Hello,

We rent out warehouse trucks and want to add a driverless pallet stacker to the fleet. It should find its own way, pick up a pallet and set it down on the floor or on a low rack. We would take 300 a year. Hirers bump them into racking and send them back for the next customer, so one fitter with hand tools must be able to get at the wheels and sensors.

It must carry 1,400 kg, with the load's centre 600 mm from the fork face, and raise it to at least 2,200 mm. The pallets are 1,000 × 1,200 mm, open underneath and entered from the 1,000 mm side. Their openings are 100 mm high, with a 150 mm centre block and 700 mm between the outer blocks.

The sites have 2,600 mm aisles, doorways 1,100 mm wide and 2,200 mm high, and dry concrete floors with hollows up to 3 mm deep. Units travel on our lorries. The tail lift is 2,000 mm deep and we allow 1,100 kg on it. A driver must be able to steer the truck on and off by hand.

With a full load we need at least 1.2 m/s travelling and 100 mm/s lifting. A charge should last seven hours at eight pallets an hour. Our charging stations supply 24 V through sprung contacts 900 mm above the floor. Reckon on two eight-hour shifts, 250 days a year, for ten years.

It has to meet ISO 3691-4 for driverless trucks. We can pay up to €35,000 each, sensors and battery included.

Please tell us what you would propose.

Regards,
Fleet purchasing

The designer's answer:

**1. What the load does to the truck**
The load weighs 13.7 kN. I allow 930 kg for the truck, with its centre of mass about 730 mm ahead of the load axle (an estimate). The laden nose then carries 6.4 kN. The load wheels take 22.9 − 6.4 = 16.5 kN, or 8.2 kN a leg. The duty is 8 × 16 × 250 × 10 = 320,000 lifts.

**2. Legs under the forks**
- A counterbalanced truck loses. With 1,150 mm forks on a 2,000 mm tail lift, the body gets 850 mm. Balancing 1,400 kg × 600 mm from the middle of that body takes 1,980 kg.
- Legs outside the pallet lose. A 1,100 mm doorway leaves 50 mm for each leg and no clearance.
- The pallets are open underneath, so the legs run below the forks.

**3. Solid legs in 50 mm of height**
The lowered forks are 90 mm high for the 100 mm openings, and their decks' underside is at 82 mm. The legs fill 25 to 75 mm. Solid S355, 100 × 50 mm, bears 8.2 kN × 535 mm / 41,700 mm³ = 105 MPa at the root weld. A box with 6 mm walls would bear 172 MPa there.

The 50 mm base beam reaches out in tongues, so that these welds lie clear of its shoulders. The outer shoulders have a milled radius of 20 mm, the inner ones 10 mm.

Each leg has two 80 × 60 mm polyurethane wheels at 4.1 kN each, on a rocker that swings ±6.6°. A tilted wheel rises to 86 mm, so each fork deck has a window above the pair.

**4. A two-stage mast from one rail section**
A single stage would need rails about 2,500 mm high, too tall for the doorway. Two stages with 2:1 chains lift the forks from 90 to 2,500 mm with a 1,205 mm stroke.

Nested rails would be narrower, but need a second section. I set identical 116 × 48 × 14 mm channels side by side, so one section and one roller size serve both stages. The price favours this. The inner rails then stand further in, which leaves less width between them for the chains and the carriage's fittings.

- Carriage rollers, 270 mm apart: 13.7 kN × 719 mm / 270 / 2 = 18.3 kN each, about 19 with the forks' own weight. Their static rating is 70 kN.
- Mast rollers, 440 mm apart: about 12.5 kN each. The inner rail bears about 95 MPa at its upper stub hole.

**5. Forks that stay inside the pallet**
Each fork is an 8 mm deck on two 15 mm bars, with doublers toward the heel. Tapered cheeks widen the heel to 680 mm over both forks, leaving 10 mm a side between the outer blocks. Where the cheeks run out, 6.9 kN × 470 mm gives 79 MPa.

**6. Two cylinders beside the mast**
A central cylinder would stand on the middle of the base beam, 4 to 69 mm behind the carriage plate, where the pallet camera's lead has to pass. Two cylinders of 40 mm bore stand on the beam's ends instead, beside the outer rails. They lift 2 × (1,400 + 150) + 140 = 3,240 kg, or 31.8 kN at 12.6 MPa. The pump's relief valve opens at 16 MPa, which gives 40 kN. Each 32 mm rod buckles at about 62 kN (1,314 mm long, pinned) and sees at most 20 kN.

At 8.7 l/min the forks rise at 115 mm/s. That takes 1.83 kW of oil power from a 3 kW pump motor. Burst valves sit at the cylinders.

The crosshead sinks past the outer rails and keeps a 25 mm finger gap outside and behind them.

**7. Keeping the drive wheel on the floor**
Two drive wheels steered by their speed difference would drag the fixed load wheels sideways. I use one central driven wheel that steers ±90°, and two casters. Rigid casters would lift it out of a hollow, so each caster rides on two springs, 0.93 kN and 77 N/mm together. The drive wheel keeps about 4.5 kN, and 4.1 kN in a 3 mm hollow.

- Traction: rolling at 2% needs 457 N × 0.115 m = 53 Nm, against 115 rated. Gaining 0.5 m/s² needs 187 Nm, against 330 peak. The tyre then passes 1.6 kN; speeding up also takes about 1 kN off it (centre of mass 0.8 m up, an estimate). At a friction of 0.5 it grips 1.8 kN on the level but 1.55 in the hollow, so the ramp must be set to 0.4 m/s².
- Steering: 0.7 × 4.5 kN × 25 mm = 79 Nm to turn at rest. The servo gives 1.27 Nm × 40 × 5 × 0.8 = 203 Nm. The pinion's teeth carry 1.6 kN, about 100 MPa, and 250 at the 500 Nm peak. A crossed-roller bearing takes the wheel's load.

**8. Seeing, stopping and charging**
A lidar on a column navigates. Two safety scanners look out through slots in the skirt, and a switch strip runs round its foot. A pendant on a 3 m reel serves for hand driving. The scanners do not cover the fork side, so speed is held to 0.3 m/s with the forks first. Even so the truck can crush someone against a rack, so before release a further safety scanner must watch that side and stop travel, lifting and lowering. Where it can see past a pallet, and how it still lets the truck work at a rack, has to be worked out. The same limit holds with the forks above 500 mm.

The 24 V, 200 Ah battery charges by socket or through side contacts at 900 mm. These are dead until a station touches them.

The carriage cable is 6.4 mm thick and runs over a pulley of 64 mm radius. A sprung plunger keeps it taut. The motor leads hang in a loop, and the far cylinder's hose is clipped to the bulkhead.

**9. A skin for hire work**
The low skirt takes the knocks, so it is 6 mm steel. The upper cover is vacuum-formed ABS: 300 a year would not carry an injection tool of that size at this price. Two screws free the top inset, two more the cover and six the skirt, which lays the drive wheel, casters and scanners open. Each side panel has one screw.

**Making**
- Frame, carriage and forks: flame- or laser-cut plate, welded. The bores for load-wheel pivots, sheave pins and caster guides are reamed after welding.
- Rails: sawn rolled section, the inner ones with reamed stub holes.
- Pins, stubs, sheaves, and the cylinders' feet, collars, glands and pistons: turned. Ring gear and pinion: hobbed.
- Front cover and inset: vacuum-formed and routed. Lenses and round cover: injection-moulded.
- Bought: drive gearbox and motor, steering servo, slewing bearing, power unit, rollers, chains, battery, casters, sensors and controls.

**Assembly**
1. Weld chassis and outer mast; paint.
2. Fit load wheels, scanners, casters and the complete drive module.
3. Stand and clamp the cylinders.
4. Lower the inner mast in with the carriage inside; shim the guide shoes; fit the chains.
5. Fit pump, battery and electrical panel.
6. Fit column, head, beacons and screen.
7. Fit skirt, side panels, cover, inset and bumper strip.

**Check against the brief**
- 1,400 kg at 600 mm: not yet shown. The beam's shoulders govern, at an estimated 295 MPa against a yield of 335 in 50 mm S355. A proof load of 1.33 times would bring about 380, so the base beam must be stiffened there, or a finer sum show that only the notch yields. Proof load, and stability with the load at full height, are then to be tested.
- Lift of 2,200 mm: met, 2,500.
- Low rack: open. The legs reach 1,036 mm past the fork face and their wheels 86 mm up; whether the racks leave that free must be asked of the buyer.
- Finding its way and its pallets, and knocks from racking: to be tested.
- Pallet: met for size, forks 90 mm high, 680 mm over the heels, 35 mm from the centre block on each side. Steering in with 10 mm a side at the heels is to be tested.
- Aisle of 2,600 mm: met, 1,180 turning radius + 808 to the pallet's corner + 200 margin = about 2,190.
- Doorway: met, 998 wide and 1,940 high.
- Tail lift: met, 1,751 mm and 930 kg.
- Hand driving: met on the flat, by the pendant. Crossing the tail lift's lip is to be tested: the legs reach 419 mm past the last axles with 25 mm under them, enough for a slope of about 6%. If the buyer's lip is steeper, the leg toes must be cut away below.
- Travel of 1.2 m/s: met with the nose first, 1.38. The turn of 2,190 mm fits the aisle, so every load can travel that way. Only at a pallet or rack does the truck go forks first or above 500 mm, held to 0.3; 2 m there take 7 s. Lifting at 100 mm/s: met, 115.
- Hollows of 3 mm: met, the casters can rise 10 mm.
- Seven hours: to be tested with a new battery, missed with an aged one. Travel half the time (0.35 kW), lifts (0.15) and electronics (0.15) drain 4.8 kWh in 7.4 hours, a thin margin. At 80% of its capacity the battery lasts 5.9, so one of about 240 Ah must be fitted.
- 24 V stations at 900 mm: met for voltage and height; the fit of contacts and pilot is to be tested. Without a pilot the charge contactor stays open, so the buyer must say if the stations have one.
- Ten years: to be tested. The beam's shoulders are the weakest place, at an estimated 295 MPa and 0.5 million rated lifts. The fork heel welds follow at 0.9 million. Both have yet to be worked out for loads off centre.
- ISO 3691-4: missed until the fork side is watched and the mast screened, then to be tested. The mast has no guard and relies on finger gaps, and the forks run on about 12 mm after a safety stop. Before release, fixed screens on the outer mast must keep hands away from crosshead and chains at the back and the sides; on the fork side, where the carriage runs, the new scanner must do it. The screens' height has to be worked out within the 2,200 mm doorway, and may cost the lidar some view. The model does not yet have these screens or the new scanner.
- Service by one fitter: met for the wheels and scanners. Load wheels drop out with their rockers, but changing one in its rocker takes a press. The rocker complete with its wheels is therefore a spare part, which the fitter swaps with hand tools. Access to the other sensors is to be tested.
- €35,000: not costed; the parts have to be priced before release. Plate weldments, the single rail section, bought drives and the formed cover serve it.

design.py (build123d, millimetres) builds the pieces and their assembly, and ends with product, the parts list, where each made piece names the folder of its shop programs. Its other words: bodies: what moves as one, the first standing still; joins: how the copies of a body hold; joints: a tree, each at 0 in the pose drawn; stops: copies that meet at the end of a range; couples: gears, screws, belts and cables; rolls: how it runs on the floor; springs: their two ends; cables: drawn only; order: each copy with the way it comes from, and how far; show: about six seconds of the product at work; along: threaded on before the wire is fixed; carries: the load of its use; yearly: how many are made in a year; spec: the ratings, loads, sizes and flows of such a product; drives: what moves each axis; tools: tool points with their payload. Part 1 of 6:

FILE: design.py
"""Driverless fork-over pallet stacker, 1,400 kg, with its shortest two-stage mast.

x runs across the truck, y along the forks. Copy 1 of a pair is on the near side (+x), copy 2 on the far side.
"""
import functools
import math

from build123d import *


SIDES = (1, -1)
UP, DOWN, NEAR, FAR, AFT, FORE = (0, 0, 1), (0, 0, -1), (1, 0, 0), (-1, 0, 0), (0, 1, 0), (0, -1, 0)
CUT = Mode.SUBTRACT
PITCH = {3: 0.5, 4: 0.7, 5: 0.8, 6: 1, 8: 1.25, 10: 1.5, 12: 1.75, 16: 2}
CLEAR = {3: 3.4, 4: 4.5, 5: 5.5, 6: 6.6, 8: 9, 10: 11, 12: 13.5, 16: 17.5}
G14, G14_PITCH = 13.157, 1.337  # G1/4 port, ISO 228
PANEL_HOLE = 22.5  # for 22 mm buttons, IEC 60947-5-1
WELD_GAP = 0.1
EDGE_BREAK = 0.3  # at 45 degrees, before painting, on the cut edges of large plates that a hand meets; small ones are tumbled

# Body
HALF_W, NOSE_Y, BACK_Y, FRONT_R, CORNER_R, CORNER_FLAT = 465, -550, -140, 1315, 40, 15
SKIRT_T, SKIRT_Z, SKIRT_TOP, SKIRT_SIDE_TOP, SKIRT_END_Y = 6, 30, 293, 335, -187
SLOT_X, SLOT_Y, SLOT_Z = 227, -206, (131, 174)
WINDOW_X, WINDOW_Y, WINDOW_Z = 366, -385, (110, 252)
SKIRT_SCREWS, BUMPER_LEAD = [(-302, 295), (-203, 217), (-203, 103)], (-272, 50)
SKIRT_IN, SKIRT_GAP, SKIRT_LUG, SKIRT_LUG_Y = HALF_W - SKIRT_T, 1, 20, (-14, 40)
POCKET_X, POCKET_Y, POCKET_T, POCKET_H, POCKET_HANGER = 340, (-450, -360), 3, 50, (5, 50)
SEAM_Y, SEAM_TOP, SEAM_R, SEAM_FOOT_R, SEAM = -381, 1286, 95, 40, 2  # where the cover meets the side panels
BUMPER_HALF, BUMPER_NOSE, BUMPER_R, BUMPER_Z, BUMPER_H, BUMPER_END = 499, -591, 55, 28, 28, -180
RAIL_T, RAIL_W = 6, 16
SHELF_T = 25
BULKHEAD_T, DECK_Z, DECK_T = 16, 1317, 8
DECK_TOP = DECK_Z + DECK_T
WING_T, WING_R = 5, 6
WING_TOP, WING_SLIT_X, WING_SLIT_H, WING_NOTCH_X = SEAM_TOP - SEAM / 2, 446, 6, 441  # the flange's top, its relief, and the notch over the base beam
SIDE_T, SIDE_END_Y = 3, -152
SIDE_X = HALF_W - SIDE_T
POST_Y, POST_W, POST_T, POST_TOP = -358, 40, 8, 1160
POST_STUDS, WING_STUDS, SIDE_SCREW = [(-364, 420), (-364, 1120)], [(-177, 420), (-177, 800)], (-170, 1263)
STUD_NECK, STUD_HEAD, KEYHOLE_SLIDE = 8, 12, 10  # a side panel slides forward into its keyholes
STOP_AT, FAN_AT, CHARGE_AT, SPEAKER_AT, RESET_AT = (-317, 1196), (-238, 1196), (-256, 946), (-273, 685), (-331, 785)
FAN_STUDS = [(FAN_AT[0] + s * 35.75, FAN_AT[1] + s * 35.75) for s in SIDES]  # 80 mm fan
SPEAKER_STUDS = [(SPEAKER_AT[0], SPEAKER_AT[1] + s * 48) for s in SIDES]
INLET_PCD, INLET_FLANGE, ROUND_COVER_D, ROUND_COVER_H, ROUND_COVER_WALL, MAGNET_PCD, MAGNET_D = 92, 106, 182, 9, 2.5, 150, 12
DOCK_AT, FINGER_NOTCH = (-270, 900), 44

# Legs and load wheels
TRACK_X, LEG_W, LEG_Z, LEG_H, LEG_END = 225, 100, 25, 50, 1046
LEG_TOP = LEG_Z + LEG_H
BEAM_Y, GUSSET_T, KNEE_T = (-89, -24), 20, 50
SHOULDER_X, SHOULDER_Y, SHOULDER_R, LEG_ROOT = 350, -32, 20, 40  # the beam's shoulder, its radius into the tongue that carries a leg, and the tongue's end
LEAD_NOTCH = (140, -46)  # inner end and floor of the beam's notch under a tip sensor's lead
LEG_BEVEL, CHEEK_BEVEL = 22, 10  # grooves that the welds fill
AXLE_Y, POCKET_L, CHEEK_L, CHEEK_T, PIVOT_Z = 575, 200, 254, 12, 46
WHEEL_D, WHEEL_W, HUB_D, TANDEM, ROCKER_T, SHIM_T = 80, 60, 66, 52, 6, 1
AXLE_D, AXLE_END, PIN_D, PIN_PLAY, RING_PRESS, BUSH_PRESS = 20.01, 16, 20, 0.06, 0.015, 0.06
CLIP_SHIM = 2  # shims under a pin's circlip are picked from 0 to 4, to suit the plates as cut and welded
ROCKER_STOP_Y, ROCKER_STOP_D, ROCKER_STOP_HOLE = 26, 8, 14

RAISED, STROKE = 178, 1205
CHANNEL_D, CHANNEL_W, CHANNEL_T = 116, 48, 14  # a carriage roller presses 19 kN on a flange, 745 MPa; a mast roller 12.5 kN
OUTER_X, OUTER_Y, OUTER_TOP = 335, -175, 1775
RAIL_GAP, SIDE_PLAY = 4, 0.3  # between the rails, and at each pad and shoe
RAIL_STEP = CHANNEL_W + RAIL_GAP  # the rails stand side by side instead of nested, so the inner ones reach further in
INNER_X, INNER_Y, INNER_Z, INNER_L = OUTER_X - RAIL_STEP, -150, 30 + RAISED, 1570
MAST_FRONT = OUTER_Y - CHANNEL_D / 2
BULKHEAD_Y = MAST_FRONT - BULKHEAD_T
CROSSHEAD_Z, CROSSHEAD_T, CROSSHEAD_X, CROSSHEAD_STEP = INNER_Z + INNER_L, 45, 414, 214
FINGER_GAP = 25  # ISO 13854: the crosshead keeps it from outer rails, tie, beacon arms, glands and carriage
RAIL_LAND, HAUNCH_X, HAUNCH_H = 8, (240, 370), (90, 12)  # the weld's land on an inner rail's top; the haunch under the crosshead
EYE_X, EYE_Y, EYE_T = 387, -115, 20
TIE_X, TIE_Z, TIE_T, TIE_BOX_X, TIE_BOX_T, TIE_PAD_X = 366, (1668, OUTER_TOP), 10, 258, 5, 219
TIE_Y, TIE_CAP_X = MAST_FRONT - TIE_T, 217
TIE_HOLES, LOW_SWITCH_AT, LOW_SWITCH_Y = [(x, 1684) for x in (-312, -270, 320, 344)], (272, 1642), INNER_Y - CHANNEL_D / 2 - 5
CROSSHEAD_FACE = MAST_FRONT + FINGER_GAP + 5
LOW_MAGNET_AT, LOW_MAGNET_SEAT = (262, CROSSHEAD_FACE, 28), 22  # flush in the crosshead, and the depth of its thread
FOOT_TIE_W, FOOT_TIE_H = 25, 40  # it runs 14 from the bulkhead
SHOE_Y, SHOE_Z, SHOE_L, SHOE_W, SHOE_T, SHOE_SHIM_T, SHOE_SCREW, SHOE_BLOCK = INNER_Y + CHANNEL_D / 2 - 12, 1430, 80, 20, 18, 2, 25, (25, 30)
MAST_ROLLER_Z = (75 + RAISED, 515 + RAISED)
ROLLER_D, ROLLER_W, STUB_D, STUB_COLLAR = 87.5, 28, 35, RAIL_GAP
STUB_TAIL, STUB_WELD, MAST_STUB_TAIL, MAST_STUB_WELD, STUB_PRESS = 48, 7, 36, 9, 0.04  # the pins in carriage and mast, and the depth of their weld grooves
CHAIN_X, SHEAVE_Y, SHEAVE_Z, SHEAVE_R, SHEAVE_W, LUG_T = 170, -157, CROSSHEAD_Z - 60, 48, 37, 10
CHAIN_PITCH, CHAIN_H, CHAIN_W, CHAIN_PLATE, CHAIN_PIN = 15.875, 15, 22.8, 2.44, 5.96  # leaf chain LH1044, ISO 4347, laced 4 x 4; wide over its rivets
LUG_GAP, SHEAVE_SHIM = SHEAVE_W + 4, 1.5  # the lugs are welded within 1; the shims are picked to leave 0.5 to 1 of float
PULLEY_X, PULLEY_Y, PULLEY_Z, PULLEY_R, PULLEY_W, CARRIAGE_CABLE_D = -74, -149, CROSSHEAD_Z - 72, 64, 16, 6.4
CABLE_SPRING = {"wire": 1.5, "outer": 20, "active_coils": 10, "free_length": 87, "fitted_length": 54}  # 27 N
PLUNGER_RANGE, PLUNGER_D, PLUNGER_HEAD, CABLE_LUG_T = [-12, 30], 12, 20, 6  # it follows 30 of chain stretch
ANCHOR_Z, ANCHOR_BLOCK, ANCHOR_SCREW_X, ANCHOR_EYE = 1287, (70, 45, 30), 23, 22
CYLINDER_X, CYLINDER_Y, BORE, TUBE_D, ROD_D, HEAD_D = 384, -178, 40, 50, 32, 62
FOOT_D, FOOT_H, SPIGOT_H, PORT_Z, PORT_FACE, PORT_FLAT, PISTON_L = 60, 120, 8, 55, 27.5, 24, 80
TUBE_Z, TUBE_TOP, COLLAR_LAP, COLLAR_TOP, GLAND_THREAD, GLAND_PITCH = LEG_TOP + FOOT_H - SPIGOT_H, 1513, 15, 1558, 48, 1.5
PISTON_Z = LEG_TOP + FOOT_H + RAISED
BLEED_Z, BLEED_TURN, VENT_Z = 90, 45, 12
CLAMP_Z, CLAMP_T, CLAMP_SCREW = 1541, 20, 42

FORK_TOP, FORK_L, FORK_W, FORK_H, FORK_DECK_T, FORK_BAR_T, HEEL_Y = 90 + 2 * RAISED, 1150, 170, 60, 8, 15, 10
FORK_BAR_L, FORK_TIP_R, FORK_NOSE_T, FORK_WINDOW = 1020, 46, 5, (64, 200)
DOUBLER_T, DOUBLER_H, DOUBLER_L, HEEL_BEVEL, CONDUIT_D, CONDUIT_WALL = 12, 40, 420, 6, 10, 2
HEEL_CHEEK_T, HEEL_CHEEK_L, HEEL_CHEEK_ROOT = 30, 130, 4
CARRIAGE_X, CARRIAGE_TOP, CARRIAGE_T = 405, 960, 30
CARRIAGE_ROLLER_Z = (FORK_TOP - 15, FORK_TOP + 255)
BRACKET_X, BRACKET_T, CHAIN_LUG_Z, CHAIN_LUG_T = INNER_X - RAIL_STEP, 20, FORK_TOP + 60, 20
BRACKET_CLAMP_Z = (CARRIAGE_ROLLER_Z[0] + 60, CARRIAGE_ROLLER_Z[1] - 60)  # holes that hold a bracket on the mill
CARRIAGE_BACK = HEEL_Y - CARRIAGE_T
CAMERA_AT, HEIGHT_SENSOR_AT, HUB_AT, LOAD_SWITCH_AT = (0, FORK_TOP + 45), (101, FORK_TOP + 70), (-101, FORK_TOP + 85), (-185, FORK_TOP + 22)
CARRIAGE_EAR, WIRE_Y, CABLE_LUG_Z, TIP_SENSOR_Y = 42, -50, FORK_TOP + 114, FORK_L - 40
TIP_LEAD = (TRACK_X - FORK_W / 2 + FORK_BAR_T + CONDUIT_D / 2, FORK_TOP - FORK_DECK_T - CONDUIT_D / 2)
CAMERA_SIZE, CAMERA_EAR, CAMERA_ROOM = (70, 48, 30), 37, 3
CARRIAGE_SCREWS = [(CAMERA_AT[0], CAMERA_AT[1] + s * CAMERA_EAR) for s in SIDES] + [(x + s * CARRIAGE_EAR, z) for x, z in (HEIGHT_SENSOR_AT, HUB_AT) for s in SIDES]

# Drive and steering
DRIVE_Y, DRIVE_WHEEL_D, DRIVE_WHEEL_W, HUB_PCD = -392, 230, 70, 70
AXLE_Z = DRIVE_WHEEL_D / 2
GEAR_Z, GEAR_W, MODULE, GEAR_TEETH, PINION_TEETH, BACKLASH = 270, 20, 2.5, 100, 20, 0.12
PINION_X = MODULE * (GEAR_TEETH + PINION_TEETH) / 2
SLEW_Z, SLEW_H, SLEW_BORE, SLEW_SPLIT, SLEW_D, SLEW_PCD = 293, 25, 90, 148, 210, (112, 187)  # RU148
SLEW_HOLES, SLEW_SINK = 12, (14, 8.6)
PAD_X, PAD_H, PAD_SCREW_Y = (205, -160), 20, 75
PLATE_Z, PLATE_T = SKIRT_TOP + PAD_H, 25
PLATE_TOP = PLATE_Z + PLATE_T
MOTOR_Z, MOTOR_PCD, MOTOR_SPIGOT, MOTOR_L, LAYSHAFT_X = 360, 168, 130, 235, 62
REDUCER_PILOT, REDUCER_HOLES = 60, 36
STOP_R, STOP_ANGLE, STOP_PIN_D, STOP_PIN_SEAT = 112, 97, 10, 9.97
CASTER_X, CASTER_Y, CASTER_H, CASTER_D, CASTER_TRAIL, CASTER_SHIM, CASTER_HOLES = 262, -365, 163, 125, 35, 2, (40, 30)
# Each caster rides on two springs: 0.93 kN on a level floor, 77 N/mm. Of 6.4 kN on the laden nose the drive wheel keeps 4.5, and 3.9 in a 4 mm hollow.
CASTER_DROOP, CASTER_BUMP, SLIDE_Z, SLIDE_T, SHELF_UNDER = 8, 10, CASTER_H + CASTER_SHIM, 12, SKIRT_TOP - SHELF_T
PILLAR_Y, PILLAR_D, PILLAR_PLAY, PILLAR_STUD, GUIDE_D, GUIDE_TAIL, GUIDE_BORE, GUIDE_L, GUIDE_BUSH_L = 60, 22, 0.25, 24, 36, 33, 25, 55, 50
PILLAR_FACE, PILLAR_PILOT = (37, 1), (20, 8)  # spot face and pilot bore in the shelf: across, deep
SHELF_CLAMPS = [(s * 200, -290) for s in SIDES]  # holes that hold the shelf on the mill
CASTER_SPRING = {"wire": 6, "outer": 50, "active_coils": 4, "free_length": 103, "fitted_length": SHELF_UNDER - SLIDE_Z - SLIDE_T}
HOSE_Y, HOSE_Z, HOSE_CLIP_X, CLIP_EAR = BULKHEAD_Y - 8, 250, (-310, -110, 110, 310), 17
SCANNER_X, SCANNER_Y, SCANNER_Z, SCANNER_R = 402, -415, 131, 50
SCANNER_HANG, SCANNER_BRACKET_T, SCANNER_BOLTS = SHELF_UNDER - SCANNER_Z, 4, [(-32, s * 52) for s in SIDES]
BATTERY_X, BATTERY_Y, BATTERY_SIZE, TRAY_T = -308, -352, (236, 190, 680), 3
BATTERY_TOP = SKIRT_TOP + TRAY_T + BATTERY_SIZE[2]
BATTERY_CLAMP_X = (-310, -220)
PUMP_X, PUMP_Y, PUMP_Z, PUMP_BLOCK, PUMP_SCREWS = 320, -350, 575, 130, (-36, 36)
PUMP_TIES = [(s * 54, t * 54) for s in SIDES for t in SIDES]

# Electrical panel: place (x, z) and size (wide, high, deep) of each unit
PANEL_Y, PANEL_T = BULKHEAD_Y - 10, 5
PANEL_FACE = PANEL_Y - PANEL_T
PANEL_POSTS = [(-165, 712), (185, 712), (-310, 1030), (310, 1030), (-310, 1272), (310, 1272)]
UNITS = {"Traction controller": ((-28, 790), (170, 120, 50)), "Steering drive": ((138, 790), (150, 100, 35)),
         "Main contactor": ((-130, 925), (84, 80, 55)), "Pump contactor": ((150, 925), (84, 80, 55)), "Fuse holder": ((10, 925), (170, 60, 35)),
         "Navigation computer": ((-200, 1105), (220, 120, 60)), "DC converter": ((-215, 1222), (160, 76, 40)), "Key relay": ((262, 1090), (76, 50, 45)),
         "Charge contactor": ((-378, 1060), (84, 80, 55)), "Charge fuse": ((-378, 1162), (84, 36, 30))}
UNIT_EAR = 14
UNIT_SCREWS = [(x + s * (w - UNIT_EAR) / 2, z) for (x, z), (w, _, _) in UNITS.values() for s in SIDES]
CLEAT_POSTS, CLEAT_OUT, CLEAT_T = UNIT_SCREWS[:2], 120, 12  # the cleat of the motor leads stands on the traction controller's ears
DIN_X, DIN_Z, DIN_L, DIN_SCREW = 90, 1215, 400, 190
DIN_UNITS = {"Safety controller": (-45, (68, 100, 85)), "Ethernet switch": (25, (40, 100, 75)), "Radio": (85, (45, 100, 75)), "Terminal row": (195, (130, 60, 45))}
BOARD_AT, BOARD_SIZE, BOARD_T, BOARD_POST = (60, 1075), (160, 100), 1.6, 12
BOARD_HOLES = [(s * (BOARD_SIZE[0] / 2 - 5), t * (BOARD_SIZE[1] / 2 - 5)) for s in SIDES for t in SIDES]
BOARD_PLUGS = {"supply": (-54, 42), "CAN": (-34, 42), "far beacon": (-10, 42), "far lamp": (10, 42), "near lamp": (30, 42), "near beacon": (50, 42),
               "drives": (-34, -42), "safe supply": (-10, -42), "pump": (10, -42), "valve": (30, -42), "fan": (50, -42)}
TOP_SWITCH_AT, TOP_SWITCH_Y, CARRIAGE_CABLE_Z, PANEL_GROMMET_AT = (-120, 1240), MAST_FRONT - 2, 1296, (-343, 1128)  # the switch is sunk in the bulkhead

# Column, head and what the mast carries
COLUMN_Y, COLUMN_W, COLUMN_D, COLUMN_T, COLUMN_FOOT_T, COLUMN_TOP = -302, 100, 60, 5, 6, 1808
COLUMN_SCREWS = [(s * 68, COLUMN_Y + t * 38) for s in SIDES for t in SIDES]
COLUMN_CLAMP_Z, COLUMN_CLAMP_SCREWS = 1708, [(s * 108, t * 14) for s in SIDES for t in SIDES]
HEAD_X, HEAD_Y, HEAD_CHAMFER, HEAD_FLOOR_T, HEAD_BAND_T, HEAD_LID_T, HEAD_TOP = 88, (-470, -268), 28, 4, 2, 3, 1878
HEAD_POSTS = [(s * 68, y) for s in SIDES for y in (-425, -290)]
LIDAR_Y, LIDAR_HOLES = -422, [(s * 24, t * 18) for s in SIDES for t in SIDES]
HANGER_X, HANGER_T = 46, 4
SPOT_PIVOT, SENSOR_PIVOT = (-472, 1704), (-381, 1710)
SCREEN_AT, SCREEN_SIZE, SCREEN_TILT, VESA, SCREEN_SCREW_Z = (0, -394, 1436), (250, 162, 24), 6.5, 75, (1410, 1460)
COLUMN_LEADS, LID_LEAD_Y = (SCREEN_AT[2], 1775), LIDAR_Y + 110
ARM_X, ARM_Z, ARM_H, ARM_T, ARM_DEPTH, ARM_SCREW = (328, 496), 1726, 68, 5, 64, (346, 13)
BEACON_X, BEACON_Y = 463, -210
PENDANT_AT, PENDANT_TILT, HOLDER_SCREWS, HOLDER_PAD_T = (-330, -312, 1587), 10, [(-308, 1554), (-308, 1568)], 8
ANTENNA_AT, KEY_AT, BUTTONS_AT, CORD_AT = (181, -330), (133, -300), [(-164, -340), (-116, -340)], (-330, -272)
REEL_Y, REEL_Z, REEL_D, REEL_W, REEL_SCREW_Y = -331, 1245, 124, 44, (-300, -335)

# Cover. Rows: height, half width, nose, radius of the front, radius of the corners; each list is one smooth band.
COVER_T, COVER_DRAFT, COVER_END_Y, BOND = 3.5, 1.1, -148, 0.1
COVER_BANDS = [[(240, 463, -544, 1315, 47), (880, 463, -531, 1315, 62)],
               [(890, 463, -531, 1315, 57), (902, 463, -530.5, 1315, 46), (914, 463, -530, 1315, 35), (924, 463, -530, 1315, 30)],
               [(1052, 463, -527, 1315, 30)],
               [(1064, 463, -524.5, 1315, 37), (1076, 463, -520, 1315, 53), (1088, 463, -515, 1315, 69), (1100, 463, -512, 1315, 76)],
               [(1165, 463, -503, 1315, 78), (1228, 463, -489, 1315, 82)],
               [(1248, 463, -474, 1550, 83)],
               [(1286, 461, -455, 1550, 90), (1317, 455, -427, 1550, 90), (1338, 443, -398, 1550, 84), (1346, 429, -378, 1550, 78), (1349, 412, -358, 1550, 70)]]
SLOPE = Plane(origin=(0, 0, 0), x_dir=(1, 0, 0), z_dir=(0, -1, 1))  # the inset and the lamps are cut square to this plane
INSET_EDGE, INSET_CHIN, INSET_END = [(294, 491), (350, 595), (381, 700)], 464, 778
LAMP_EDGE = [(356, 547), (396, 556), (424, 616), (440, 670), (403, 667), (381, 608)]
LAMP_AT, LAMP_TURN, LAMP_BACK, LAMP_SCREW, LAMP_BOARD = (399, 610), 68, 1158, 50, (112, 16)
LENS_T, LENS_DRAFT = 3, 1
LUG_SCREW, INSET_SCREW, INSET_POST_TOP, COVER_PIN = (364, -308), (362, -275), 1346.9, (250, -497)


# ---------------------------------------------------------------- features

def at(x=0, y=0, z=0, way=UP, turn=0):
    """A place whose z points along way."""
    return Plane((x, y, z), x_dir=(0, 1, 0) if abs(way[0]) > 0.5 else (1, 0, 0), z_dir=way).location * Rot(0, 0, turn)


def out(side):
    return NEAR if side > 0 else FAR


def ring(pcd, count, start=0):
    return [(pcd / 2 * math.cos(math.radians(start + 360 * k / count)), pcd / 2 * math.sin(math.radians(start + 360 * k / count))) for k in range(count)]


def mirrored(points):
    """A whole outline from its half at +x."""
    return [*points, *((-x, y) for x, y in reversed(points) if x)]


def block(x0, x1, y0, y1, z0, z1, mode=Mode.ADD):
    with Locations(((x0 + x1) / 2, (y0 + y1) / 2, (z0 + z1) / 2)):
        Box(abs(x1 - x0), abs(y1 - y0), abs(z1 - z0), mode=mode)


def rods(points, way, d, length, mode=Mode.ADD):
    with Locations(*(at(*p, way) for p in points)):
        Cylinder(d / 2, length, align=(Align.CENTER, Align.CENTER, Align.MIN), mode=mode)


def holes(points, way, d, depth):
    rods(points, way, d, depth, CUT)


def blind_threads(points, way, d, depth, pitch=None):
    """Tapped holes, drilled four pitches deeper."""
    pitch = pitch or PITCH[d]
    holes(points, way, d, depth)
    holes(points, way, tap_drill(d, pitch), depth + 4 * pitch)


def tap_drill(d, pitch):
    return round(d - pitch + 0.01, 1)


def countersinks(points, way, d, depth, tapped=False):
    """For ISO 10642 heads."""
    bore = d if tapped else CLEAR[d]
    holes(points, way, bore, depth)
    with Locations(*(at(*p, way) for p in points)):
        Cone(1.12 * d, bore / 2, 1.12 * d - bore / 2, align=(Align.CENTER, Align.CENTER, Align.MIN), mode=CUT)


def stub_holes(points, way, d, groove, depth):
    """Reamed or bored for a pressed pin, and countersunk for its weld."""
    holes(points, way, d, depth)
    with Locations(*(at(*p, way) for p in points)):
        Cone(d / 2 + groove, d / 2, groove, align=(Align.CENTER, Align.CENTER, Align.MIN), mode=CUT)


def keyholes(points, depth):
    """Along -x, for the studs of a side panel."""
    for x, y, z in points:
        with BuildSketch(Plane.YZ.offset(x)) as keyhole:
            with Locations((y + KEYHOLE_SLIDE / 2, z)):
                SlotCenterToCenter(KEYHOLE_SLIDE, STUD_NECK + 0.4)
            with Locations((y + KEYHOLE_SLIDE, z)):
                Circle((STUD_HEAD + 1) / 2)
        extrude(keyhole.sketch, depth, FAR, mode=CUT)


def outline(points, plane=Plane.XY):
    """A polygon; a third number is the radius of that corner."""
    flat = [p[:2] for p in points]
    clockwise = sum(a[0] * b[1] - a[1] * b[0] for a, b in zip(flat, flat[1:] + flat[:1])) < 0
    with BuildSketch(plane) as sketch:
        Polygon(*(flat[::-1] if clockwise else flat), align=None)
        for x, y, radius in (p for p in points if len(p) > 2):
            fillet(sketch.vertices().sort_by_distance((x, y, 0))[0], radius)
    return sketch.sketch


def both(points):
    """A whole outline with its corner radii from its half at +x."""
    return [*points, *((-p[0], *p[1:]) for p in reversed(points) if p[0])]


def bent(path, thickness, radius, plane=Plane.XY):
    """The section of a bent sheet that lies to the left of a path; radius is inside the bends."""
    ways = [(Vector(*b) - Vector(*a)).normalized() for a, b in zip(path, path[1:])]
    here, there = [], []
    for k, point in enumerate(path):
        a, b = ways[max(k - 1, 0)], ways[min(k, len(ways) - 1)]
        shift = Vector(-a.Y - b.Y, a.X + b.X) * (thickness / (1 + a.dot(b)))
        turn = a.cross(b).Z
        radii = [(), ()] if a is b else [(radius + thickness,), (radius,)][::1 if turn > 0 else -1]
        here.append((*point, *radii[0]))
        there.append((point[0] + shift.X, point[1] + shift.Y, *radii[1]))
    return outline(here + there[::-1], plane)


def turned(profile):
    """The half section of a round piece, from (diameter, z)."""
    return outline([(d / 2, z) for d, z in profile], Plane.XZ)


def body_plan(half, nose, corner_r, rear, flat=CORNER_FLAT, front_r=FRONT_R):
    """The body seen from above: a front arc, a short flat, a corner and a straight side."""
    reach = math.hypot(front_r - corner_r, flat)
    turn = math.asin((half - corner_r) / reach) - math.atan2(flat, front_r - corner_r)
    x1, y1 = front_r * math.sin(turn), nose + front_r * (1 - math.cos(turn))
    x2, y2 = x1 + flat * math.cos(turn), y1 + flat * math.sin(turn)
    y3 = y2 + corner_r * math.cos(turn)
    with BuildSketch() as sketch:
        with BuildLine():
            ThreePointArc((-x1, y1), (0, nose), (x1, y1))
            Line((x1, y1), (x2, y2))
            RadiusArc((x2, y2), (half, y3), -corner_r)
            Polyline((half, y3), (half, rear), (-half, rear), (-half, y3))
            RadiusArc((-half, y3), (-x2, y2), -corner_r)
            Line((-x2, y2), (-x1, y1))
        make_face()
    return sketch.sketch


def skirt_plan(outward, rear):
    return body_plan(HALF_W + outward, NOSE_Y - outward, CORNER_R + outward, rear, front_r=FRONT_R + outward)


def gear_section(teeth, z):
    """Involute teeth at 20 degrees, one of them on +x."""
    pitch_r = MODULE * teeth / 2
    base_r, tip_r, root_r = pitch_r * math.cos(math.radians(20)), pitch_r + MODULE, pitch_r - 1.25 * MODULE
    involute = lambda r: math.tan(math.acos(base_r / r)) - math.acos(base_r / r)
    half = lambda r: (math.pi * MODULE - 2 * BACKLASH) / (4 * pitch_r) + involute(pitch_r) - involute(max(r, base_r))
    low_r, step = max(base_r, root_r), 2 * math.pi / teeth
    edges = []
    for k in range(teeth):
        point = lambda r, side, n=k: (r * math.cos(n * step + side * half(r)), r * math.sin(n * step + side * half(r)), z)
        for side in SIDES:
            edges.append(Edge.make_three_point_arc(*(point(r, side) for r in (low_r, (low_r + tip_r) / 2, tip_r))))
            if low_r > root_r:
                edges.append(Edge.make_line(point(root_r, side), point(low_r, side)))
        edges += [Edge.make_three_point_arc(*(point(tip_r, side) for side in (-1, 0, 1))), Edge.make_line(point(root_r, 1), point(root_r, -1, k + 1))]
    return Face(Wire(edges))


# ---------------------------------------------------------------- chassis

def make_base_beam():
    """Joins the legs to the outer mast; the cylinders stand on its ears. Its tongues carry the legs' welds out past the shoulders, whose radii are milled smooth.
    The tip sensors' leads sink into its notches"""
    rear = OUTER_Y + CHANNEL_D / 2
    inner = OUTER_X - CHANNEL_W
    (x0, floor), x1, x2 = LEAD_NOTCH, TRACK_X - LEG_W / 2, TRACK_X + LEG_W / 2
    tongue = [(SHOULDER_X, SHOULDER_Y, 10), (x2, SHOULDER_Y, SHOULDER_R), (x2, LEG_ROOT, 2), (x1, LEG_ROOT, 2)]
    notch = [(x1, floor, 10), (x0, floor, 10), (x0, BEAM_Y[1], 3)]
    with BuildPart() as part:
        extrude(outline(both([(inner, BEAM_Y[0]), (inner, rear), (OUTER_X, rear), (OUTER_X, BULKHEAD_Y), (440, BULKHEAD_Y, 10), (440, BACK_Y, 10), *tongue, *notch])),
                LEG_H, UP)
        countersinks([(s * CYLINDER_X, CYLINDER_Y, 0) for s in SIDES], UP, 10, LEG_H)
        blind_threads([(HEIGHT_SENSOR_AT[0], WIRE_Y, LEG_H)], DOWN, 6, 14)
    return part.part


def make_leg():
    """Its root is bevelled from both faces and welded through; the grooves at its shoulders take the cheeks' welds."""
    root, neck, end, shoulder = LEG_ROOT, LEG_W / 2 - CHEEK_T, AXLE_Y - POCKET_L / 2, AXLE_Y - CHEEK_L / 2
    with BuildPart() as part:
        extrude(outline(both([(LEG_W / 2, root), (LEG_W / 2, shoulder - CHEEK_BEVEL), (LEG_W / 2 - CHEEK_BEVEL, shoulder), (neck, shoulder), (neck, end)])), LEG_H, UP)
        chamfer(part.edges().filter_by(Axis.X).group_by(Axis.Y)[0], LEG_BEVEL)
    return part.part


def make_leg_toe():
    neck, start = LEG_W / 2 - CHEEK_T, AXLE_Y + POCKET_L / 2
    with BuildPart() as part:
        extrude(outline(both([(neck, start), (neck, AXLE_Y + CHEEK_L / 2), (LEG_W / 2, AXLE_Y + CHEEK_L / 2), (LEG_W / 2, LEG_END, 42)])), LEG_H, UP)
    return part.part


def make_leg_cheek():
    with BuildPart() as part:
        block(-CHEEK_T / 2, CHEEK_T / 2, -CHEEK_L / 2, CHEEK_L / 2, 0, LEG_H)
        holes([(-CHEEK_T / 2, 0, PIVOT_Z - LEG_Z)], NEAR, PIN_D, CHEEK_T)
        countersinks([(CHEEK_T / 2, ROCKER_STOP_Y, PIVOT_Z - LEG_Z)], FAR, ROCKER_STOP_D, CHEEK_T, tapped=True)  # the rocker's stop screw
        holes([(0, 0, LEG_H)], DOWN, 6, LEG_TOP - PIVOT_Z)  # a set screw keeps the pivot from turning
    return part.part


def channel_section():
    """Mast rail: the back of its web at y = 0, open toward +y."""
    half = CHANNEL_D / 2
    return outline(mirrored([(half, 0), (half, CHANNEL_W), (half - CHANNEL_T, CHANNEL_W), (half - CHANNEL_T, CHANNEL_T)]))


def make_outer_channel():
    with BuildPart() as part:
        extrude(channel_section(), OUTER_TOP - LEG_Z, UP)
    return part.part


def make_shoe_block():
    """Welded behind an outer channel; carries a guide shoe"""
    wide, deep = SHOE_BLOCK
    front = OUTER_Y + CHANNEL_D / 2 - SHOE_Y
    with BuildPart() as part:
        block(0, wide, front, front + deep, -SHOE_L / 2, SHOE_L / 2)
        holes([(0, 0, s * SHOE_SCREW) for s in SIDES], NEAR, CLEAR[8], wide)
    return part.part


def make_guide_shoe():
    """Bears on the greased back of an inner rail high on the outer mast, so that the rated load, 100 off centre, closes the rails' gap of 4 by 2.2 at most"""
    with BuildPart() as part:
        block(0, SHOE_T, -SHOE_W / 2, SHOE_W / 2, -SHOE_L / 2, SHOE_L / 2)
        holes([(0, 0, s * SHOE_SCREW) for s in SIDES], NEAR, 8, SHOE_T)
    return part.part


def make_shoe_shim():
    """Slips in over the slackened screws; more are added as the shoe wears, with the mast in place"""
    with BuildPart() as part:
        with BuildSketch(Plane.YZ):
            with Locations((5, 0)):
                RectangleRounded(SHOE_W + 10, SHOE_L, 2)
            with Locations(*((-SHOE_W / 2, s * SHOE_SCREW) for s in SIDES)):
                SlotCenterToCenter(SHOE_W, CLEAR[8], mode=CUT)
        extrude(amount=SHOE_SHIM_T)
    return part.part


def make_mast_gusset():
    """Takes the legs' moment into the outer channel"""
    length = SHOULDER_Y - OUTER_Y - CHANNEL_D / 2 - 8
    with BuildPart() as part:
        extrude(outline([(0, 0), (length, 0), (length, 30), (20, 260), (0, 260)], Plane.YZ), GUSSET_T / 2, both=True)
    return part.part


def make_beam_knee():
    """Deepens the beam where it is twisted, between a leg and its gusset; the toe of its weld on the tongue is ground"""
    front, rear = BEAM_Y[0], SHOULDER_Y
    with BuildPart() as part:
        extrude(outline([(front, 0), (rear - 8, 0), (rear - 8, 15), (rear - 35, 55, 10), (front, 55, 5)], Plane.YZ), KNEE_T / 2, both=True)
    return part.part


def make_bulkhead():
    """Closes the mast toward the body and carries panel, pump and chain anchors"""
    on = lambda points: [(x, 0, z) for x, z in points]
    with BuildPart() as part:
        block(-OUTER_X, OUTER_X, 0, BULKHEAD_T, LEG_Z, DECK_Z)
        holes(on(PANEL_POSTS), AFT, 6, BULKHEAD_T)
        holes(on((x, BATTERY_TOP + 24) for x in BATTERY_CLAMP_X), AFT, 8, BULKHEAD_T)
        holes(on([TOP_SWITCH_AT]), AFT, 12, BULKHEAD_T)
        holes(on((s * CHAIN_X + t * ANCHOR_SCREW_X, ANCHOR_Z + ANCHOR_BLOCK[2] / 2) for s in SIDES for t in SIDES), AFT, CLEAR[12], BULKHEAD_T)
        holes(on([(PULLEY_X, CARRIAGE_CABLE_Z)]), AFT, 16, BULKHEAD_T)
        holes(on((x, HOSE_Z - CLIP_EAR) for x in HOSE_CLIP_X), AFT, 6, BULKHEAD_T)
    return part.part


def make_skirt():
    """Comes off forward with the bumper, after the cover and six screws, and lays wheels and scanners open."""
    with BuildPart() as part:
        extrude(Pos(0, 0, SKIRT_Z) * skirt_plan(0, SKIRT_END_Y), SKIRT_SIDE_TOP - SKIRT_Z, UP)
        extrude(skirt_plan(-SKIRT_T, 0), SKIRT_SIDE_TOP, UP, mode=CUT)
        rise = SEAM_Y + SEAM / 2
        extrude(outline([(-600, SKIRT_TOP), (rise, SKIRT_TOP, SEAM_FOOT_R + 1), (rise, 400), (-600, 400)], Plane.YZ), 500, both=True, mode=CUT)
        # the scanners look along the skirt through slots; the near one also has a service window
        for side, x, y, (z0, z1) in [(1, SLOT_X, SLOT_Y, SLOT_Z), (-1, SLOT_X, SLOT_Y, SLOT_Z), (1, WINDOW_X, WINDOW_Y, WINDOW_Z)]:
            radial = [(side * x * r / FRONT_R, NOSE_Y + FRONT_R - r * math.sqrt(1 - (x / FRONT_R) ** 2)) for r in (FRONT_R - 30, FRONT_R + 30)]
            extrude(outline([*radial, (side * 500, -560), (side * 500, y), (side * 430, y)], Plane.XY.offset(z0)), z1 - z0, UP, mode=CUT)
        for s in SIDES:
            countersinks([(s * HALF_W, y, z) for y, z in SKIRT_SCREWS], out(-s), 8, SKIRT_T)
        holes([(-HALF_W, *BUMPER_LEAD)], NEAR, 7, SKIRT_T)
    return part.part


def make_bumper_rail():
    with BuildPart() as part:
        extrude(skirt_plan(RAIL_W, BUMPER_END - 10), RAIL_T, UP)
        extrude(skirt_plan(WELD_GAP, 0), RAIL_T, UP, mode=CUT)
    return part.part


def make_skirt_lug():
    """Takes a screw of the skirt; its step lies on the wing's flange"""
    (front, rear), step, flange = SKIRT_LUG_Y, 15, SIDE_X - WING_T - SKIRT_IN
    with BuildPart() as part:
        extrude(outline([(0, front), (0, step), (flange, step), (flange, rear), (-SKIRT_LUG, rear), (-SKIRT_LUG, front)]), SKIRT_LUG / 2, both=True)
        holes([(0, 0, 0)], FAR, 8, SKIRT_LUG)
    return part.part


def make_scanner_pocket():
    """Screens the wheels behind a scanner slot."""
    x, inside = SLOT_X - 5, SKIRT_T + SKIRT_GAP
    path = [(x, NOSE_Y + FRONT_R - math.sqrt((FRONT_R - inside) ** 2 - x ** 2)), *((POCKET_X, y) for y in POCKET_Y), (HALF_W - inside, -198)]
    with BuildPart() as part:
        extrude(bent(path, POCKET_T, POCKET_T), POCKET_H / 2, both=True)
    return part.part


def make_pocket_hanger():
    """Holds a scanner pocket to the shelf"""
    thick, wide = POCKET_HANGER
    with BuildPart() as part:
        block(-thick / 2, thick / 2, -wide / 2, wide / 2, SLOT_Z[0] + 5, SHELF_UNDER)
    return part.part


def make_shelf():
    """Carries drive, casters, battery and scanners"""
    with BuildPart() as part:
        extrude(skirt_plan(-SKIRT_T - SKIRT_GAP, BULKHEAD_Y), SHELF_T, DOWN)
        for s in SIDES:
            block(s * (SKIRT_IN - SKIRT_LUG), s * HALF_W, SKIRT_SCREWS[0][0] + SKIRT_LUG_Y[0], BULKHEAD_Y, -SHELF_T, 0, CUT)
        for d, depth in [(16, SHELF_T), PILLAR_PILOT, PILLAR_FACE]:
            holes([(s * CASTER_X, CASTER_Y + t * PILLAR_Y, -SHELF_T) for s in SIDES for t in SIDES], UP, d, depth)
        holes([(x, y, 0) for x, y in SHELF_CLAMPS], DOWN, CLEAR[8], SHELF_T)
        holes([(0, DRIVE_Y, 0)], DOWN, 264, SHELF_T)
        block(-70, 70, DRIVE_Y, BULKHEAD_Y, -SHELF_T, 0, CUT)
        holes([(PINION_X, DRIVE_Y, 0)], DOWN, 68, SHELF_T)
        blind_threads([(s * (SCANNER_X + x), SCANNER_Y + y, -SHELF_T) for s in SIDES for x, y in SCANNER_BOLTS], UP, 6, 10)
        blind_threads([(s * COVER_PIN[0], COVER_PIN[1], 0) for s in SIDES], DOWN, 6, 10)
    return part.part


def make_drive_pad():
    """Seat of the drive plate"""
    with BuildPart() as part:
        block(-15, 15, -100, 100, 0, PAD_H)
        holes([(0, s * PAD_SCREW_Y, PAD_H) for s in SIDES], DOWN, 12, PAD_H)
    return part.part


PILLAR_SHOULDER, PILLAR_END, PILLAR_HOLE_Z = SLIDE_Z + GUIDE_L + CASTER_BUMP - SHELF_UNDER, SLIDE_Z - CASTER_DROOP - SHELF_UNDER, -18
PILLAR_SPIGOT, PILLAR_RELIEF = PILLAR_PILOT[0] - 0.03, (PILLAR_PILOT[1] - 1, PILLAR_PILOT[1] + 2)
CASTER_PILLAR = [(0, PILLAR_END), (PILLAR_D - 2, PILLAR_END), (PILLAR_D - PILLAR_PLAY, PILLAR_END + 2), (PILLAR_D - PILLAR_PLAY, PILLAR_SHOULDER), (GUIDE_D - 2, PILLAR_SHOULDER),
                 (GUIDE_D, PILLAR_SHOULDER + 1), (GUIDE_D, PILLAR_FACE[1]), (PILLAR_SPIGOT, PILLAR_FACE[1]), (PILLAR_SPIGOT, PILLAR_RELIEF[0] - 0.5), (PILLAR_SPIGOT - 1, PILLAR_RELIEF[0]),
                 (13, PILLAR_RELIEF[0]), (13, PILLAR_RELIEF[1]), (16, PILLAR_RELIEF[1]), (16, PILLAR_STUD - 1.5), (13, PILLAR_STUD), (0, PILLAR_STUD)]
CASTER_GUIDE = [(GUIDE_BORE + 1, 0), (GUIDE_TAIL - 4.2, 0), (GUIDE_TAIL - 0.2, 2), (GUIDE_TAIL - 0.2, SLIDE_T), (GUIDE_D, SLIDE_T), (GUIDE_D, GUIDE_L - 1), (GUIDE_D - 2, GUIDE_L),
                (GUIDE_BORE + 1, GUIDE_L), (GUIDE_BORE, GUIDE_L - 0.5), (GUIDE_BORE, 0.5)]


def make_caster_slide():
    """Carries a caster and the lower ends of its springs"""
    with BuildPart() as part:
        extrude(outline(both([(24, -PILLAR_Y - 26, 16), (54, -46, 10), (54, 46, 10), (24, PILLAR_Y + 26, 16)])), SLIDE_T, UP)
        holes([(s * CASTER_HOLES[0], t * CASTER_HOLES[1], 0) for s in SIDES for t in SIDES], UP, 8, SLIDE_T)
        holes([(0, t * PILLAR_Y, 0) for t in SIDES], UP, GUIDE_TAIL, SLIDE_T)
    return part.part


def make_caster_guide():
    """Welded into the slide from below, then reamed with its twin at the pillars' pitch; holds a dry bush and centres a spring"""
    with BuildPart() as part:
        revolve(turned(CASTER_GUIDE))
    return part.part


def make_caster_pillar():
    """Screwed up into the shelf, where a pilot places it and a spot face squares it. Its collar is the slide's upper stop, a washer on its end the lower one"""
    with BuildPart() as part:
        revolve(turned(CASTER_PILLAR))
        blind_threads([(0, 0, PILLAR_END)], UP, 8, 16)
        holes([(-GUIDE_D / 2, 0, PILLAR_HOLE_Z)], NEAR, CLEAR[8], GUIDE_D)  # for a tommy bar
    return part.part


def coil(outer, wire, fitted_length, **_):
    with BuildPart() as part:
        rods([(0, 0, 0)], UP, outer, fitted_length)
        holes([(0, 0, 0)], UP, outer - 2 * wire, fitted_length)
    return part.part


def make_caster_spring():
    return coil(**CASTER_SPRING)


def make_caster_shim():
    """Is taken out when the drive tyre has worn by its thickness"""
    with BuildPart() as part:
        with BuildSketch():
            RectangleRounded(104, 84, 5)
            with GridLocations(2 * CASTER_HOLES[0], 2 * CASTER_HOLES[1], 2, 2):
                Circle(CLEAR[8] / 2, mode=CUT)
        extrude(amount=CASTER_SHIM)
    return part.part


def make_near_wing():
    """Closes the body behind a cylinder; its top follows the cover's shoulder."""
    slit_top = WING_TOP + WING_SLIT_H
    with BuildPart() as part:
        extrude(bent([(SIDE_X, SKIRT_END_Y + WELD_GAP), (SIDE_X, BACK_Y), (OUTER_X, BACK_Y)], WING_T, WING_R, Plane.XY.offset(SKIRT_Z)), WING_TOP - SKIRT_Z, UP)
        extrude(outline([(OUTER_X, WING_TOP), (WING_SLIT_X, WING_TOP), (WING_SLIT_X, slit_top), (HALF_W, slit_top), (460, 1320, 60), (440, 1354, 30), (OUTER_X, 1354)],
                        Plane.XZ.offset(-BACK_Y)), WING_T, FORE)
        block(OUTER_X, WING_NOTCH_X, BACK_Y - WING_T, BACK_Y, SKIRT_Z, LEG_TOP, CUT)
        keyholes([(SIDE_X, y, z) for y, z in WING_STUDS], WING_T)
        holes([(SIDE_X, *SIDE_SCREW)], FAR, 5, WING_T)
    return part.part


def make_far_wing():
    return mirror(make_near_wing(), Plane.YZ)

def make_side_post():
    """Holds the front edge of a side panel"""
    with BuildPart() as part:
        block(-POST_T / 2, POST_T / 2, -POST_W / 2, POST_W / 2, SKIRT_SIDE_TOP + SEAM, POST_TOP)
        keyholes([(POST_T / 2, y - POST_Y, z) for y, z in POST_STUDS], POST_T)
    return part.part


def make_post_foot():
    """Sets a side post off from the skirt"""
    with BuildPart() as part:
        block(-POST_T / 2, POST_T / 2, -POST_W / 2, POST_W / 2, 0, 100)
    return part.part


def make_deck():
    """Top plate under the inset: it carries column, buttons and antenna."""
    with BuildPart() as part:
        extrude(outline(both([(425, MAST_FRONT, 5), (425, -318, 20), (340, -362, 60), (150, -398, 200)])), DECK_T, UP)
        holes([(x, y, 0) for x, y in COLUMN_SCREWS], UP, 8, DECK_T)
        holes([(s * LUG_SCREW[0], LUG_SCREW[1], 0) for s in SIDES], UP, 6, DECK_T)
        holes([(*ANTENNA_AT, 0)], UP, 10, DECK_T)
        holes([(x, y, 0) for x, y in [KEY_AT, *BUTTONS_AT]], UP, PANEL_HOLE, DECK_T)
        holes([(*CORD_AT, 0)], UP, 16, DECK_T)
        holes([(CORD_AT[0], y, 0) for y in REEL_SCREW_Y], UP, CLEAR[5], DECK_T)
        holes([(0, COLUMN_Y, 0)], UP, 48, DECK_T)
    return part.part


def make_top_tie():
    with BuildPart() as part:
        extrude(outline(both([(TIE_X, TIE_Z[0], 3), (TIE_X, TIE_Z[1], 3)]), Plane.XZ), TIE_T, AFT)
        holes([(s * ARM_SCREW[0], 0, ARM_Z + t * ARM_SCREW[1]) for s in SIDES for t in SIDES], AFT, 6, TIE_T)
        holes([(x, 0, z) for x, z in TIE_HOLES], AFT, 5, TIE_T)
    return part.part


def make_switch_tab():
    """Hangs under the tie. Its switch is closed by the crosshead's magnet only while the forks are under 170 high."""
    x, z = LOW_SWITCH_AT
    with BuildPart() as part:
        extrude(outline([(x - 14, TIE_Z[0]), (x - 14, z - 14, 6), (x + 34, z - 14, 6), (x + 34, TIE_Z[0])], Plane.XZ), 6, AFT)
        holes([(x, 0, z)], AFT, 12, 6)
    return part.part


def make_tie_box():
    """Stiffens the tie and reaches forward to the column."""
    face, z0, z1 = COLUMN_Y + COLUMN_D / 2, TIE_Z[0] + 5, TIE_Z[1] - 5
    with BuildPart() as part:
        extrude(bent([(TIE_Y, z1), (face, z1), (face, z0), (TIE_Y, z0)], TIE_BOX_T, TIE_BOX_T, Plane.YZ), TIE_BOX_X, both=True)
        holes([(x, face, COLUMN_CLAMP_Z + z) for x, z in COLUMN_CLAMP_SCREWS], AFT, 5, TIE_BOX_T)
    return part.part


def make_tie_cap():
    """Lies on the tie box, flush with the tie's top."""
    with BuildPart() as part:
        extrude(outline(both([(TIE_CAP_X, TIE_Y), (TIE_CAP_X, COLUMN_BACK + 1, 3)])), TIE_BOX_T, DOWN)
    return part.part


def make_tie_pad():
    with BuildPart() as part:
        with BuildSketch(Plane.XZ):
            RectangleRounded(74, 78, 3)
            Circle(14, mode=CUT)
        extrude(amount=TIE_BOX_T)
    return part.part


def make_pump_bracket():
    """Stands out from the bulkhead beside the pump's manifold"""
    with BuildPart() as part:
        extrude(outline([(BULKHEAD_Y, 2), (BULKHEAD_Y, 130), (PUMP_Y - 62, 66, 10), (PUMP_Y - 62, 2, 10)], Plane.YZ), 8, FAR)
        holes([(0, PUMP_Y + y, 35) for y in PUMP_SCREWS], FAR, CLEAR[10], 8)
    return part.part


def make_battery_tray():
    """The bulkhead is its fourth wall"""
    x, y = BATTERY_SIZE[0] / 2 + TRAY_T + 4, BATTERY_SIZE[1] / 2 + TRAY_T + 4
    with BuildPart() as part:
        extrude(bent([(-x, 30), (-x, 0), (x, 0), (x, 30)], TRAY_T, 3, Plane.XZ), y - 10, both=True)
        extrude(bent([(-y, 30), (-y, 0), (y - 10, 0)], TRAY_T, 3, Plane.YZ), x - 10, both=True)
    return part.part


def make_battery_clamp():
    """Holds the battery's top to the bulkhead"""
    with BuildPart() as part:
        extrude(bent([(-55, 0), (0, 0), (0, 36)], 4, 4, Plane.YZ), 60, both=True)
        for x in BATTERY_CLAMP_X:
            holes([(x - sum(BATTERY_CLAMP_X) / 2, 0, 24)], FORE, CLEAR[8], 4)
            holes([(x - sum(BATTERY_CLAMP_X) / 2, -40, 0)], UP, CLEAR[8], 4)
    return part.part


def make_scanner_bracket():
    """The scanner hangs on its upright leg; the screws into the shelf are reached from below, past the scanner."""
    back = -SCANNER_R - SCANNER_BRACKET_T
    with BuildPart() as part:
        extrude(bent([(-20, SCANNER_HANG), (back, SCANNER_HANG), (back, 50)], SCANNER_BRACKET_T, SCANNER_BRACKET_T, Plane.XZ), 61, both=True)
        holes([(x, y, SCANNER_HANG) for x, y in SCANNER_BOLTS], DOWN, CLEAR[6], SCANNER_BRACKET_T)
        holes([(-SCANNER_R, s * 18, 72) for s in SIDES], FAR, CLEAR[5], SCANNER_BRACKET_T)
    return part.part


# ---------------------------------------------------------------- load wheels

BEARING_6204, BEARING_6305 = (20, 47, 14, 28.6), (25, 62, 17, 36.6)  # bore, outside, width, top of the inner ring
ROCKER_HALF = WHEEL_W / 2 + SHIM_T + ROCKER_T


def seats(width, bearing, rib):
    """The bore of a wheel with a bearing seat at each end."""
    seat = bearing[1] - RING_PRESS
    half = [(seat + 1, width / 2), (seat, width / 2 - 0.5), (seat, width / 2 - bearing[2]), (rib, width / 2 - bearing[2])]
    return [*half, *((d, -z) for d, z in reversed(half))]


WHEEL_HUB = [(HUB_D - 1, -WHEEL_W / 2), (HUB_D, 0.5 - WHEEL_W / 2), (HUB_D, WHEEL_W / 2 - 0.5), (HUB_D - 1, WHEEL_W / 2), *seats(WHEEL_W, BEARING_6204, 41)]
AXLE_SHOULDER = WHEEL_W / 2 - BEARING_6204[2]
AXLE_HALF = [(25, AXLE_SHOULDER), (AXLE_D, AXLE_SHOULDER), (AXLE_D, ROCKER_HALF - ROCKER_T - 0.5), (AXLE_D - 1, ROCKER_HALF - ROCKER_T), (AXLE_END + 0.05, ROCKER_HALF - ROCKER_T),
             (AXLE_END + 0.05, ROCKER_HALF - 0.8), (AXLE_END - 1.5, ROCKER_HALF), (0, ROCKER_HALF)]
WHEEL_AXLE = [*((d, -z) for d, z in reversed(AXLE_HALF)), *AXLE_HALF]

CLIP_GROOVE, PULLER_DEPTH = 1.3, 12


def headed_pin(d, grip, head, groove):
    """A pin with a head under z = 0 and a DIN 471 groove past its grip."""
    return [(0, -3), (head - 1, -3), (head, -2.5), (head, 0), (d, 0), (d, grip), (groove, grip), (groove, grip + CLIP_GROOVE), (d, grip + CLIP_GROOVE), (d, grip + 3.2),
            (d - 1.6, grip + 4), (0, grip + 4)]


PIVOT_PIN = headed_pin(PIN_D - PIN_PLAY, LEG_W + CLIP_SHIM + 0.2, 30, 19)


def make_wheel_hub():
    with BuildPart() as part:
        revolve(turned(WHEEL_HUB))
    return part.part


def make_wheel_tyre():
    """Polyurethane, bonded on the hub."""
    half = WHEEL_W / 2 - 1
    with BuildPart() as part:
        revolve(outline([(HUB_D / 2, -half), (WHEEL_D / 2, 1 - half, 3), (WHEEL_D / 2, half - 1, 3), (HUB_D / 2, half)], Plane.XZ))
    return part.part


def make_wheel_axle():
    with BuildPart() as part:
        revolve(turned(WHEEL_AXLE))
    return part.part


def make_rocker_plate():
    rise = PIVOT_Z - WHEEL_D / 2
    with BuildPart() as part:
        extrude(outline(both([(TANDEM + 18, -18, 16), (TANDEM + 18, 17, 15), (0, rise + 21, 60)]), Plane.YZ), ROCKER_T / 2, both=True)
        holes([(-ROCKER_T / 2, s * TANDEM, 0) for s in SIDES], NEAR, AXLE_END, ROCKER_T)
        holes([(-ROCKER_T / 2, 0, rise)], NEAR, PIN_D, ROCKER_T)
        holes([(-ROCKER_T / 2, ROCKER_STOP_Y, rise)], NEAR, ROCKER_STOP_HOLE, ROCKER_T)
    return part.part


def make_pivot_pin():
    with BuildPart() as part:
        revolve(turned(PIVOT_PIN))
        blind_threads([(0, 0, -3)], UP, 8, PULLER_DEPTH)  # for a puller
    return part.part


# ---------------------------------------------------------------- inner mast, rollers and chains

STUB_GROOVE, STUB_END = STUB_COLLAR + ROLLER_W, STUB_COLLAR + ROLLER_W + 4
STUB_SEAT, STUB_GROOVE_D, STUB_GROOVE_W, PAD_SEAT = STUB_D + 0.015, 33, 1.6, 7
PAD_D, PAD_SHIM, PAD_FACE = 26, 0.5, RAIL_STEP - CHANNEL_T - SIDE_PLAY  # the shim under a pad is picked to leave the side play
PAD_FLOOR, STUB_PIN, MAST_STUB_PIN = STUB_END - PAD_SEAT, STUB_TAIL + STUB_PRESS, MAST_STUB_TAIL + STUB_PRESS
STUB_NOSE = [(STUB_SEAT, STUB_COLLAR), (STUB_SEAT, STUB_GROOVE), (STUB_GROOVE_D, STUB_GROOVE), (STUB_GROOVE_D, STUB_GROOVE + STUB_GROOVE_W), (STUB_SEAT, STUB_GROOVE + STUB_GROOVE_W),
             (STUB_SEAT, STUB_END - 0.5), (STUB_D - 1, STUB_END), (PAD_D + 1, STUB_END), (PAD_D, STUB_END - 0.5), (PAD_D, PAD_FLOOR), (0, PAD_FLOOR)]
ROLLER_STUB = [(0, -BRACKET_T), (STUB_PIN - 2 * STUB_WELD, -BRACKET_T), (STUB_PIN, STUB_WELD - BRACKET_T), (STUB_PIN, STUB_COLLAR), *STUB_NOSE]
MAST_STUB = [(0, 0.5 - CHANNEL_T), (MAST_STUB_PIN - 1, 0.5 - CHANNEL_T), (MAST_STUB_PIN, 1.5 - CHANNEL_T), (MAST_STUB_PIN, 0), (42, STUB_COLLAR - 1), (42, STUB_COLLAR), *STUB_NOSE]
SIDE_PAD = [(0, PAD_FLOOR + PAD_SHIM), (PAD_D - 1, PAD_FLOOR + PAD_SHIM), (PAD_D + 0.04, PAD_FLOOR + PAD_SHIM + 1), (PAD_D + 0.04, PAD_FACE - 0.5), (PAD_D - 1, PAD_FACE), (0, PAD_FACE)]
SHEAVE_D, SHEAVE_RIB = 2 * SHEAVE_R + 8, 55
SHEAVE_RIM = [(SHEAVE_D - 2, -SHEAVE_W / 2), (SHEAVE_D, 1 - SHEAVE_W / 2), (SHEAVE_D, -12.5), (2 * SHEAVE_R - CHAIN_H, -12.5)]  # ISO 4347: over 5 pitches across, 1.05 chains wide
